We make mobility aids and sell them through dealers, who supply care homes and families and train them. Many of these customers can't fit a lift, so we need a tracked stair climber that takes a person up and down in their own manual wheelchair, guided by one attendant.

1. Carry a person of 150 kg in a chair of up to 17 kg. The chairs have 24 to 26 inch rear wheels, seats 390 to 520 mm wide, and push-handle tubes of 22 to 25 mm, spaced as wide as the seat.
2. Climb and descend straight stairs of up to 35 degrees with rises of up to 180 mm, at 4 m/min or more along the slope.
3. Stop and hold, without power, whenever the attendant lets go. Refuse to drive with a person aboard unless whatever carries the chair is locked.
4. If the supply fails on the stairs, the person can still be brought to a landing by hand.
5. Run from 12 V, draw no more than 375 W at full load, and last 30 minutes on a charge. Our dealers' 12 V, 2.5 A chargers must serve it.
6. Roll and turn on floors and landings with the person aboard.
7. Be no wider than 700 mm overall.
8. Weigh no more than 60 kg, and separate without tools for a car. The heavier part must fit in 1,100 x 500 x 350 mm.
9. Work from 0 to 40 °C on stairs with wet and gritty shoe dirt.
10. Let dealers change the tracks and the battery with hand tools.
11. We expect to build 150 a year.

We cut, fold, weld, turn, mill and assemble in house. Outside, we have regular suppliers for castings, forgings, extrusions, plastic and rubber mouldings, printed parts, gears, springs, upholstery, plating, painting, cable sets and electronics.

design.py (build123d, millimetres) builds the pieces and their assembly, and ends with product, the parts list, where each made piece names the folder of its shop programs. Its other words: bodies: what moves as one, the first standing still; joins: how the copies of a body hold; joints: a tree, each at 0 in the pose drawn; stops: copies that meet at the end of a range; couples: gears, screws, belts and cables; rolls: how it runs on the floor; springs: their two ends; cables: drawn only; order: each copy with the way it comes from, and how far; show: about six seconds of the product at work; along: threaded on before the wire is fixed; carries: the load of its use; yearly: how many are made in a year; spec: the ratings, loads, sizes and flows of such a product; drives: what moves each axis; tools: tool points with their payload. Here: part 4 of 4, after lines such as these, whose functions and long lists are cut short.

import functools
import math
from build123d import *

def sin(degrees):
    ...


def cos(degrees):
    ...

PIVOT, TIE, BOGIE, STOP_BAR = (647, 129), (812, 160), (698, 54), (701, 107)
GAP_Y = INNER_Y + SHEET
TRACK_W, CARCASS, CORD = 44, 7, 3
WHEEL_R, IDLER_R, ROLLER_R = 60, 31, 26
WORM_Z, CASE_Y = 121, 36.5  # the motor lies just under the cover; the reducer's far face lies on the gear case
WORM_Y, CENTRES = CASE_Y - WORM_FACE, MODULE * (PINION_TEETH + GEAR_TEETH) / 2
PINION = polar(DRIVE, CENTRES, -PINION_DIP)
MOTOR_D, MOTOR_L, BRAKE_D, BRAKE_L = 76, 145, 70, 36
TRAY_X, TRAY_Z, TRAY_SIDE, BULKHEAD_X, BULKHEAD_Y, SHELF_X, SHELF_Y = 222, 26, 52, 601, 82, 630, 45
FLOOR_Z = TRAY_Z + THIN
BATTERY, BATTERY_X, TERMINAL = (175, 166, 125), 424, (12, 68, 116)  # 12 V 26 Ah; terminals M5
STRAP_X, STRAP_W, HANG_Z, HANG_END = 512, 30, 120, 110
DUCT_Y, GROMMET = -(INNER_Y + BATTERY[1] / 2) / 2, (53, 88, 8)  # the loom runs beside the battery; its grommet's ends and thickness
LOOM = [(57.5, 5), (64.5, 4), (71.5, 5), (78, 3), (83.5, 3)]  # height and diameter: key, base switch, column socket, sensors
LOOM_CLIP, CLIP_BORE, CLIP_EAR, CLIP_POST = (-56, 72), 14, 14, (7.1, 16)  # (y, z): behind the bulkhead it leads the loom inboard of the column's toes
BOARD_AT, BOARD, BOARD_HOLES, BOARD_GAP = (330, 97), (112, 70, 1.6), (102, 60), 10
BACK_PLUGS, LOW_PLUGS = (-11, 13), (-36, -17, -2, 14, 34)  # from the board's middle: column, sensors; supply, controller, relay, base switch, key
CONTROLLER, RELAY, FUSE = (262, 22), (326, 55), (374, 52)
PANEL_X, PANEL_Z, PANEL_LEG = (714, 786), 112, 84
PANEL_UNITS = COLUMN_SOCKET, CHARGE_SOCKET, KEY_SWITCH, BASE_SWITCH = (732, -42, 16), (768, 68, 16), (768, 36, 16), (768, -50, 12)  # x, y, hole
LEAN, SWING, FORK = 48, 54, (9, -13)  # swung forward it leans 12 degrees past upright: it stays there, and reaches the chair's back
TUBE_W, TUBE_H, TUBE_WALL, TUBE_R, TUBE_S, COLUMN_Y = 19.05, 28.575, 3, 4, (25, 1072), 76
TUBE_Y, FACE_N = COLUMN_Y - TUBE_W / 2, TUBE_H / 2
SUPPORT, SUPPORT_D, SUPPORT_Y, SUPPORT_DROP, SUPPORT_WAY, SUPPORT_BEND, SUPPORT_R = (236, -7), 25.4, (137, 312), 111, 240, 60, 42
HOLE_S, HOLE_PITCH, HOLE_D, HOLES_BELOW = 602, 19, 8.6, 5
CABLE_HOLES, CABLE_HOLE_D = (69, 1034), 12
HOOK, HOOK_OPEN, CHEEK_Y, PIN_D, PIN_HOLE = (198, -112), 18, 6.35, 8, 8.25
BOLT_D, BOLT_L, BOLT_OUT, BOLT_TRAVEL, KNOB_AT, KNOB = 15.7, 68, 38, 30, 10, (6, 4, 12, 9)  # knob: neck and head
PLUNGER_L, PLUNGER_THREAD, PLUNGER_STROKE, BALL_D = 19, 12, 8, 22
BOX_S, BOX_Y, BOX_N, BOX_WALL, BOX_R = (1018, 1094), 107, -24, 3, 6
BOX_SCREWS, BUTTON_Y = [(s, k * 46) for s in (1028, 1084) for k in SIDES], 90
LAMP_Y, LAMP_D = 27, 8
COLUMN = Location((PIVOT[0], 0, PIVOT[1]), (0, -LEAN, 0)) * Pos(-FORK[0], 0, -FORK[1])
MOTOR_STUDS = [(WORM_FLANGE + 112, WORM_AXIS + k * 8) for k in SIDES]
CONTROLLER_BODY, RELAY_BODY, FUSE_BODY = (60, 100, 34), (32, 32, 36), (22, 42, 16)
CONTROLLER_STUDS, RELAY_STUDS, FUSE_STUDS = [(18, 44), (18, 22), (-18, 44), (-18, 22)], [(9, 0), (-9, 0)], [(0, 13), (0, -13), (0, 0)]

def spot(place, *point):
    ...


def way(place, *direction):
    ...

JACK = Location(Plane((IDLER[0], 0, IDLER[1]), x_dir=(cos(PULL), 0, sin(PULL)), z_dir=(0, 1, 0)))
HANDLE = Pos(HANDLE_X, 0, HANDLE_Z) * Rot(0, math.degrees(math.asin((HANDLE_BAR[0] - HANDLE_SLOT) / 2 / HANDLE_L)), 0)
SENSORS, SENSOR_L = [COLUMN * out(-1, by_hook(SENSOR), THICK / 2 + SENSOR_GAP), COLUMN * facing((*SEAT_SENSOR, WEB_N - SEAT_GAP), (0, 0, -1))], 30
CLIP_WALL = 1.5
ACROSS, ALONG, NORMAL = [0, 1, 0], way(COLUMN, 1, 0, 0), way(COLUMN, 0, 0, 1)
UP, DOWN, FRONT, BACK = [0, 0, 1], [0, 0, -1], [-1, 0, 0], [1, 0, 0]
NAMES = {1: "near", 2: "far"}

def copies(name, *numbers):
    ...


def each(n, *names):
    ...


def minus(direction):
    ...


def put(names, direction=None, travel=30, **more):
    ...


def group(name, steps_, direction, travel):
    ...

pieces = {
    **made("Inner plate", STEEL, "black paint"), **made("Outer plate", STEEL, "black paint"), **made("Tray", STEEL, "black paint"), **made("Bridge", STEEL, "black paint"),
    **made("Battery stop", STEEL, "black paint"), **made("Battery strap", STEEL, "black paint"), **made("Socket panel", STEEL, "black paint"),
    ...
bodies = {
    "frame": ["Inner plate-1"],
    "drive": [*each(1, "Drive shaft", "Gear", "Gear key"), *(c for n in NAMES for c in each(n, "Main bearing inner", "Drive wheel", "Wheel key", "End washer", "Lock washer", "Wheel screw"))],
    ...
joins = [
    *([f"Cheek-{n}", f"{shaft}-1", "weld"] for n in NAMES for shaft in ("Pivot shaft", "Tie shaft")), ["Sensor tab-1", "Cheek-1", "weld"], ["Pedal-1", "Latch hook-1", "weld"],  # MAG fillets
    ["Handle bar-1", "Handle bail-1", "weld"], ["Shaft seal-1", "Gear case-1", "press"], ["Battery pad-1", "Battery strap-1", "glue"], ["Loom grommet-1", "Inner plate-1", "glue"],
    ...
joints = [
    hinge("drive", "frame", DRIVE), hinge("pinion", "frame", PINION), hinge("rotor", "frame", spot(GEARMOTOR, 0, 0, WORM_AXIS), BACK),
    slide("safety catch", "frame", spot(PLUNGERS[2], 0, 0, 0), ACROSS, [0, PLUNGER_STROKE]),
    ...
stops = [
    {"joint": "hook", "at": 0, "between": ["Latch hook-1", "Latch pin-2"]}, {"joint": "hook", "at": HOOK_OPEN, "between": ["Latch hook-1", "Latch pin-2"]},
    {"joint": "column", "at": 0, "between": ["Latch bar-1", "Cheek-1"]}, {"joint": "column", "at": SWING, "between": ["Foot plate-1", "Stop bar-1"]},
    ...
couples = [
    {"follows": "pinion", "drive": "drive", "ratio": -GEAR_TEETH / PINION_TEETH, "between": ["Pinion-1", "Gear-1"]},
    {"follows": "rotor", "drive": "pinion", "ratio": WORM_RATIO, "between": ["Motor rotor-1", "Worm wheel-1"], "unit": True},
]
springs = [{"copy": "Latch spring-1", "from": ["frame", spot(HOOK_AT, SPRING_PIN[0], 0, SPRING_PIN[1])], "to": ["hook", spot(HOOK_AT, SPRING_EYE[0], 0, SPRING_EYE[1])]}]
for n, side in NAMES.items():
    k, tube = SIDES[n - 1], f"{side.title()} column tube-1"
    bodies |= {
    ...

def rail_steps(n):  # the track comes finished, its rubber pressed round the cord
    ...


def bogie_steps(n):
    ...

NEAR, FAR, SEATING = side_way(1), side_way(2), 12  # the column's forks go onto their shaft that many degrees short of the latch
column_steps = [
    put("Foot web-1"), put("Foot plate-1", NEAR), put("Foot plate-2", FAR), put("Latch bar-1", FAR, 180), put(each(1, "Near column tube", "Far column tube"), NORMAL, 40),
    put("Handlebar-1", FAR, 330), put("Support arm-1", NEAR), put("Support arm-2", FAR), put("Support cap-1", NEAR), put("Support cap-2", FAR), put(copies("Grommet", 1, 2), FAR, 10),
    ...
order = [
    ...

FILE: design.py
    put("Idler bar-1", way(JACK, 1, 0, 0), 60), put("Bogie axle-1", FAR, 340), *rail_steps(1), *rail_steps(2),
    *(step for n in NAMES for step in group(f"tensioner {n}", [put(f"Tension screw-{n}"), put(f"Tension nut-{n}", way(JACK, -1, 0, 0), 110)], way(JACK, 1, 0, 0), 110)),
    put("Cover-1", UP, 220), put(copies("Cover washer", 1, 2), UP), put(copies("Cover screw", 1, 2), UP), *group("handle", [put("Handle bail-1"), put("Handle bar-1", way(HANDLE, -1, 0, 0))], UP, 30), put("Handle bracket-1", UP), put(copies("Handle screw", 1, 2), UP),
    *bogie_steps(1), *bogie_steps(2),
    {"group": "column", "steps": column_steps},
    put("@column", [cos(LEAN + SEATING), 0, sin(LEAN + SEATING)], 200, turn={"at": [PIVOT[0], 0, PIVOT[1]], "axis": NEAR, "angle": SEATING}), put("Column plug-1", path=[[0, 0, 15], way(COLUMN, 0, 0, 190)]),
    {"group": "hook", "steps": [put("Latch hook-1"), put("Pedal-1", UP)]}, put("@hook", path=[way(COLUMN, 16, 0, 0), way(COLUMN, 17, 0, 4), way(COLUMN, 0, 0, 190)]),
    put(copies("Hook washer", 1, 2), minus(NORMAL), 70), put(copies("Latch pin", 1, 2), NEAR), put(copies("Pin clip", 1, 2), minus(ALONG), 10),
    {"group": "catch", "steps": [put(each(3, "Plunger body", "Plunger pin")), put("Catch nut-1", NEAR, 25)]}, put("@catch", path=[[0, 14, 0], way(COLUMN, 200, 0, 0)]),
]


def lead(d, colour, *points):
    """A cable through points (x, y, z) of the base, or ("column", s, y, n); a direction may follow each."""
    bodies_, places, ways = [], [], []
    for point in points:
        body, frame, point = ("column", COLUMN, point[1:]) if point[0] == "column" else ("frame", Location(), point)
        bodies_.append(body)
        places.append(spot(frame, *point[:3]))
        ways.append(way(frame, *point[3]) if len(point) > 3 else None)
    ways = [w or [round(v, 3) for v in (Vector(places[min(i + 1, len(places) - 1)]) - Vector(places[max(i - 1, 0)])).normalized()] for i, w in enumerate(ways)]
    return {"d": d, "finish": f"{colour} plastic", "through": [list(entry) for entry in zip(bodies_, places, ways)]}


def stud(unit, body, studs, n, dx=0, dy=0):
    """Where a ring lug sits on a floor unit's stud."""
    return unit[0] + studs[n][0] + dx, unit[1] + studs[n][1] + dy, FLOOR_Z + body[2] + 5


def fuse_stud(n, **at):
    return stud(FUSE, FUSE_BODY, FUSE_STUDS, n, **at)


def relay_stud(n, **at):
    return stud(RELAY, RELAY_BODY, RELAY_STUDS, n, **at)


def controller_stud(n, **at):
    return stud(CONTROLLER, CONTROLLER_BODY, CONTROLLER_STUDS, n, **at)

def low_plug(n, going, dx=0):
    return BOARD_AT[0] + LOW_PLUGS[n] + dx, PLUG_Y, BOARD_AT[1] - BOARD[1] / 2 + (7 if n == 0 else 3), going


def back_plug(n, dz=0):
    return BOARD_AT[0] + BOARD[0] / 2 - 3, PLUG_Y, BOARD_AT[1] + BACK_PLUGS[n] + dz, FRONT


def in_loom(n, rise=0):
    """The run through the loom's clip and grommet, and on between the battery and the near inner plate."""
    dx, dz = IN_CLIP[n]
    x, z = BULKHEAD_X + CLIP_POST[1] + CLIP_WALL + CLIP_BORE / 2 + dx, LOOM_CLIP[1] + dz
    return [(x, LOOM_CLIP[0] + 5, z, NEAR), (x, LOOM_CLIP[0] - 5, z, NEAR), (BULKHEAD_X + 4, DUCT_Y, LOOM[n][0], FRONT), (STRAP_X - STRAP_W, DUCT_Y, LOOM[n][0], FRONT), (BATTERY_X, DUCT_Y, LOOM[n][0] + rise, FRONT)]


def to_button(y, *points):
    return lead(3, "black", (*BOX_SPLICE, FAR), *points, ("column", BOX_S[1] - 20, y, 0, BACK))


PLUG_Y, LUG_Z = BOARD_GAP + BOARD[2] + 3 - GAP_Y, FLOOR_Z + BATTERY[2] - 4
STUD_X, STUD_Y, SOCKET_Z, KEY_Z, BOX_SPLICE = PINION[0] + MOTOR_STUDS[0][0] - 3, WORM_Y + MOTOR_D / 2 + 10, PANEL_Z - 18, PANEL_Z - 26, ("column", CABLE_HOLES[1] + 4, -34, 0)
IN_CLIP, STUD_TOP = [(1, -4.2), (-4, -1.6), (3.8, 0.6), (-2.6, 2.8), (0.4, 4.8)], FLOOR_Z + CONTROLLER_BODY[2] + 10
CONTROLLER_NEAR, CONTROLLER_BACK = CONTROLLER[1] - CONTROLLER_BODY[1] / 2, CONTROLLER[0] + CONTROLLER_BODY[0] / 2

#   Motor, 29 A on the stairs and 55 A at most: main relay, then motor controller, in 6 mm2. The controller waits 0.1 s for the relay,
#     lifts the brake (0.83 A, from behind the relay) and ramps up in 0.5 s; it ramps down in 0.3 s and sets the brake.
#   Control board, 0.6 A: from the holder's 7.5 A fuse in 1 mm2, on J1, then through its own 5 A fuse. No two of its plugs are alike.
#   KEYED: through the key (J5), to both sensors (15 mA each, J4), the gauge U1 and its lamp in the control box. With the key off nothing draws current.
#   RUN, 0.5 A: KEYED up the column's cable (J2), through the stop button and back. It feeds the relay's coil (J7) and the controller's logic (J6),
#     so the stop button, or a pulled plug, drops the relay and sets the brake.
#   Travel buttons (J2), fed by the seat's sensor, work two channels: Q3 or Q4 gives the controller its direction, and each blocks the other;
#     Q2 closes the main relay, in series with the hook's sensor (Q1), and opens it 0.4 s after the button is let go. Either channel alone stops the drive.
#   Base switch (J3): fed through the socket's break contact and Q7, only while the plug is out and the seat is empty.
#   Charger, 2.5 A: from its socket through the key's charge contact, and J5.
cables = [
    lead(5.5, "red", (BATTERY_X + 5, TERMINAL[1], LUG_Z, FRONT), (408, TERMINAL[1], 125, DOWN), (404, 66, 72, DOWN), (*fuse_stud(0, dx=3), FRONT)),
    lead(5.5, "red", (*fuse_stud(1, dx=-3), FRONT), (353, 42, 68, UP), (345, 60, 94), (*relay_stud(0)[:2], 75, DOWN)),
    lead(5.5, "red", (*relay_stud(1, dx=-3), FRONT), (*controller_stud(0, dx=3), FRONT)),
    lead(5.5, "black", (BATTERY_X + 5, -TERMINAL[1], LUG_Z, FRONT), (408, -60, 122, DOWN), (385, -40, 68), (320, 2, 68), (*controller_stud(1, dy=-3), FAR)),
    lead(5.5, "blue", (*controller_stud(3)[:2], STUD_TOP, UP), (275, STUD_Y, PINION[1] + MOTOR_STUDS[0][1], BACK), (STUD_X, STUD_Y, PINION[1] + MOTOR_STUDS[0][1], BACK)),
    lead(5.5, "brown", (*controller_stud(2)[:2], STUD_TOP, UP), (285, STUD_Y + 8, PINION[1] + MOTOR_STUDS[1][1], BACK), (STUD_X, STUD_Y, PINION[1] + MOTOR_STUDS[1][1], BACK)),
    lead(3.5, "grey", (CONTROLLER_BACK, -10, 48, BACK), (345, -30, 52), (385, -54, 88), (393, -59, 111), (395, WORM_Y - BRAKE_D / 2, WORM_Z, FAR)),
    lead(2.5, "red", low_plug(0, DOWN, 2), (298, -66, 44, FAR), (320, -25, 36), (365, 5, 38), (395, 36, 48, FAR), (*fuse_stud(2, dx=3), FRONT)),
    lead(2.5, "black", low_plug(0, DOWN, -2), (290, -66, 50, FAR), (276, -36, 67), (268, 20, 68, FAR), (*controller_stud(1, dx=-3), BACK)),
    lead(4, "grey", low_plug(1, DOWN), (308, -62, 50), (282, CONTROLLER_NEAR, 46, FAR)),
    lead(3.5, "grey", low_plug(2, DOWN), (328, -62, 45, FAR), (RELAY[0], RELAY[1] - RELAY_BODY[1] / 2, 45, FAR)),
    lead(3, "black", (*spot(SENSORS[0], 0, 0, SENSOR_L), NEAR), spot(COLUMN, 170, -46, -86), (784, -34, 166), (752, -17, 134), (688, -16, 120), (652, -26, 86), *in_loom(3, 22), back_plug(1, -4)),
    lead(3, "black", (*spot(SENSORS[1], 0, 0, SENSOR_L), minus(NORMAL)), spot(COLUMN, 146, -23, -88), (748, -18, 139), (686, -17, 124), (650, -29, 89), *in_loom(4, 24), back_plug(1, 4)),
    lead(5, "grey", (*COLUMN_SOCKET[:2], SOCKET_Z, DOWN), (712, -40, 76, FRONT), (650, -34, 74, FRONT), *in_loom(2, 10), back_plug(0)),
    lead(4, "grey", (*BASE_SWITCH[:2], SOCKET_Z, DOWN), (748, -36, 76), (712, -28, 76, FRONT), (644, -27, 71, FRONT), *in_loom(1), (396, -73, 52), (362, -71, 42, FRONT), low_plug(3, UP)),
    lead(5, "black", (*KEY_SWITCH[:2], KEY_Z, DOWN), (752, 18, 68), (706, -20, 74, FRONT), (648, -30, 66, FRONT), *in_loom(0), (382, -79, 44, FRONT), low_plug(4, UP)),
    lead(3.5, "red", (*CHARGE_SOCKET[:2], SOCKET_Z, DOWN), (768, 55, 71, NEAR), (KEY_SWITCH[0], KEY_SWITCH[1] + 5, KEY_Z, UP)),
    lead(5, "black", (*COLUMN_SOCKET[:2], PANEL_Z + 32, UP), (714, -38, 168, FRONT), (690, -30, 152), (670, -22, 152), ("column", CABLE_HOLES[0] - 14, -36, 0), ("column", CABLE_HOLES[0], TUBE_W - COLUMN_Y - 1.5, 0, [0.55, -0.83, 0]),
         ("column", CABLE_HOLES[0] + 18, -TUBE_Y - 1, 0, BACK), ("column", 400, -TUBE_Y + 1, 6, BACK), ("column", 820, -TUBE_Y + 1, 6, BACK), ("column", CABLE_HOLES[1] - 18, -TUBE_Y - 1, 0, BACK),
         ("column", CABLE_HOLES[1], TUBE_W - COLUMN_Y - 1.5, 0, [0.55, 0.83, 0]), (*BOX_SPLICE, FAR)),  # the loop at its foot is the slack for the column's swing
    lead(4, "grey", (*BOX_SPLICE, FAR), ("column", 1042, -4, -10), ("column", 1060, 22, -14), ("column", BOX_S[1] - 16, LAMP_Y, 0, BACK)),
    to_button(0, ("column", 1046, -18, -14), ("column", 1062, -8, -14)),
    to_button(BUTTON_Y, ("column", 1050, -10, -17), ("column", 1054, 40, -17.6, FAR), ("column", 1056, 78, -17.6, FAR)),
    to_button(-BUTTON_Y, ("column", 1046, -24, -12), ("column", 1054, -44, -17.6, NEAR), ("column", 1056, -78, -17.6, NEAR)),
]
ROLL = 500

product = {
    "name": "Tracked stair climber for a manual wheelchair", "yearly": 150,
    "pieces": pieces, "bodies": bodies, "joins": joins, "joints": joints, "stops": stops, "couples": couples, "springs": springs, "order": order, "cables": cables,
    "drives": [{"joint": "drive", "by": ["Motor stator-1", "Motor rotor-1"], "rated": 112, "peak": 200, "speed": 74, "brake": True}],  # 232 kg on 35 degrees ask 106 N m at a friction of 0.2; the controller's 55 A bound the peak
    # With 150 kg the whole has its centre at x = 674, z = 428: on a floor 66 mm, or 9 degrees, ahead of the locked large wheels.
    "tools": [{"on": "Near column tube-1", "at": spot(COLUMN, SUPPORT[0] + 120, 0, 200), "payload_kg": 150}],  # the passenger, whose chair hangs on the cross arms and leans on the support arms
    "rolls": {"along": BACK, "wheels": [[f"{side} {size} wheel", f"{size.title()} wheel-{n}"] for n, side in NAMES.items() for size in ("small", "large")]},
    "show": [
        {"move": {"safety catch": PLUNGER_STROKE, "near plunger": PLUNGER_STROKE, "far plunger": PLUNGER_STROKE}, "seconds": 0.3}, {"move": {"hook": HOOK_OPEN}, "seconds": 0.3},
        {"move": {"column": SWING, "near bolt": BOLT_TRAVEL, "far bolt": BOLT_TRAVEL}, "seconds": 1}, {"move": {"near clamp": 40, "far clamp": 40, "carriage": -2 * HOLE_PITCH, "headrest": 25}, "seconds": 0.6},
        {"move": {"near bolt": 0, "far bolt": 0, "near plunger": 0, "far plunger": 0}, "seconds": 0.3}, {"move": {"column": 0}, "seconds": 1}, {"move": {"hook": 0}, "seconds": 0.2}, {"move": {"safety catch": 0}, "seconds": 0.3},
        {"move": {"drive": round(math.degrees(ROLL / (WHEEL_R + CORD))), "roll": ROLL}, "seconds": 3, "steady": True},
    ],
    "carries": [{"on": copies("Support arm", 1, 2), "newtons": 1500}, {"on": copies("Cross arm", 1, 2), "newtons": 1500, "way": minus(ALONG)}],  # on the level; on the stairs
    "spec": {"grams": 60000, "volts": 12, "watts": 375, "run_hours": 0.5},
}
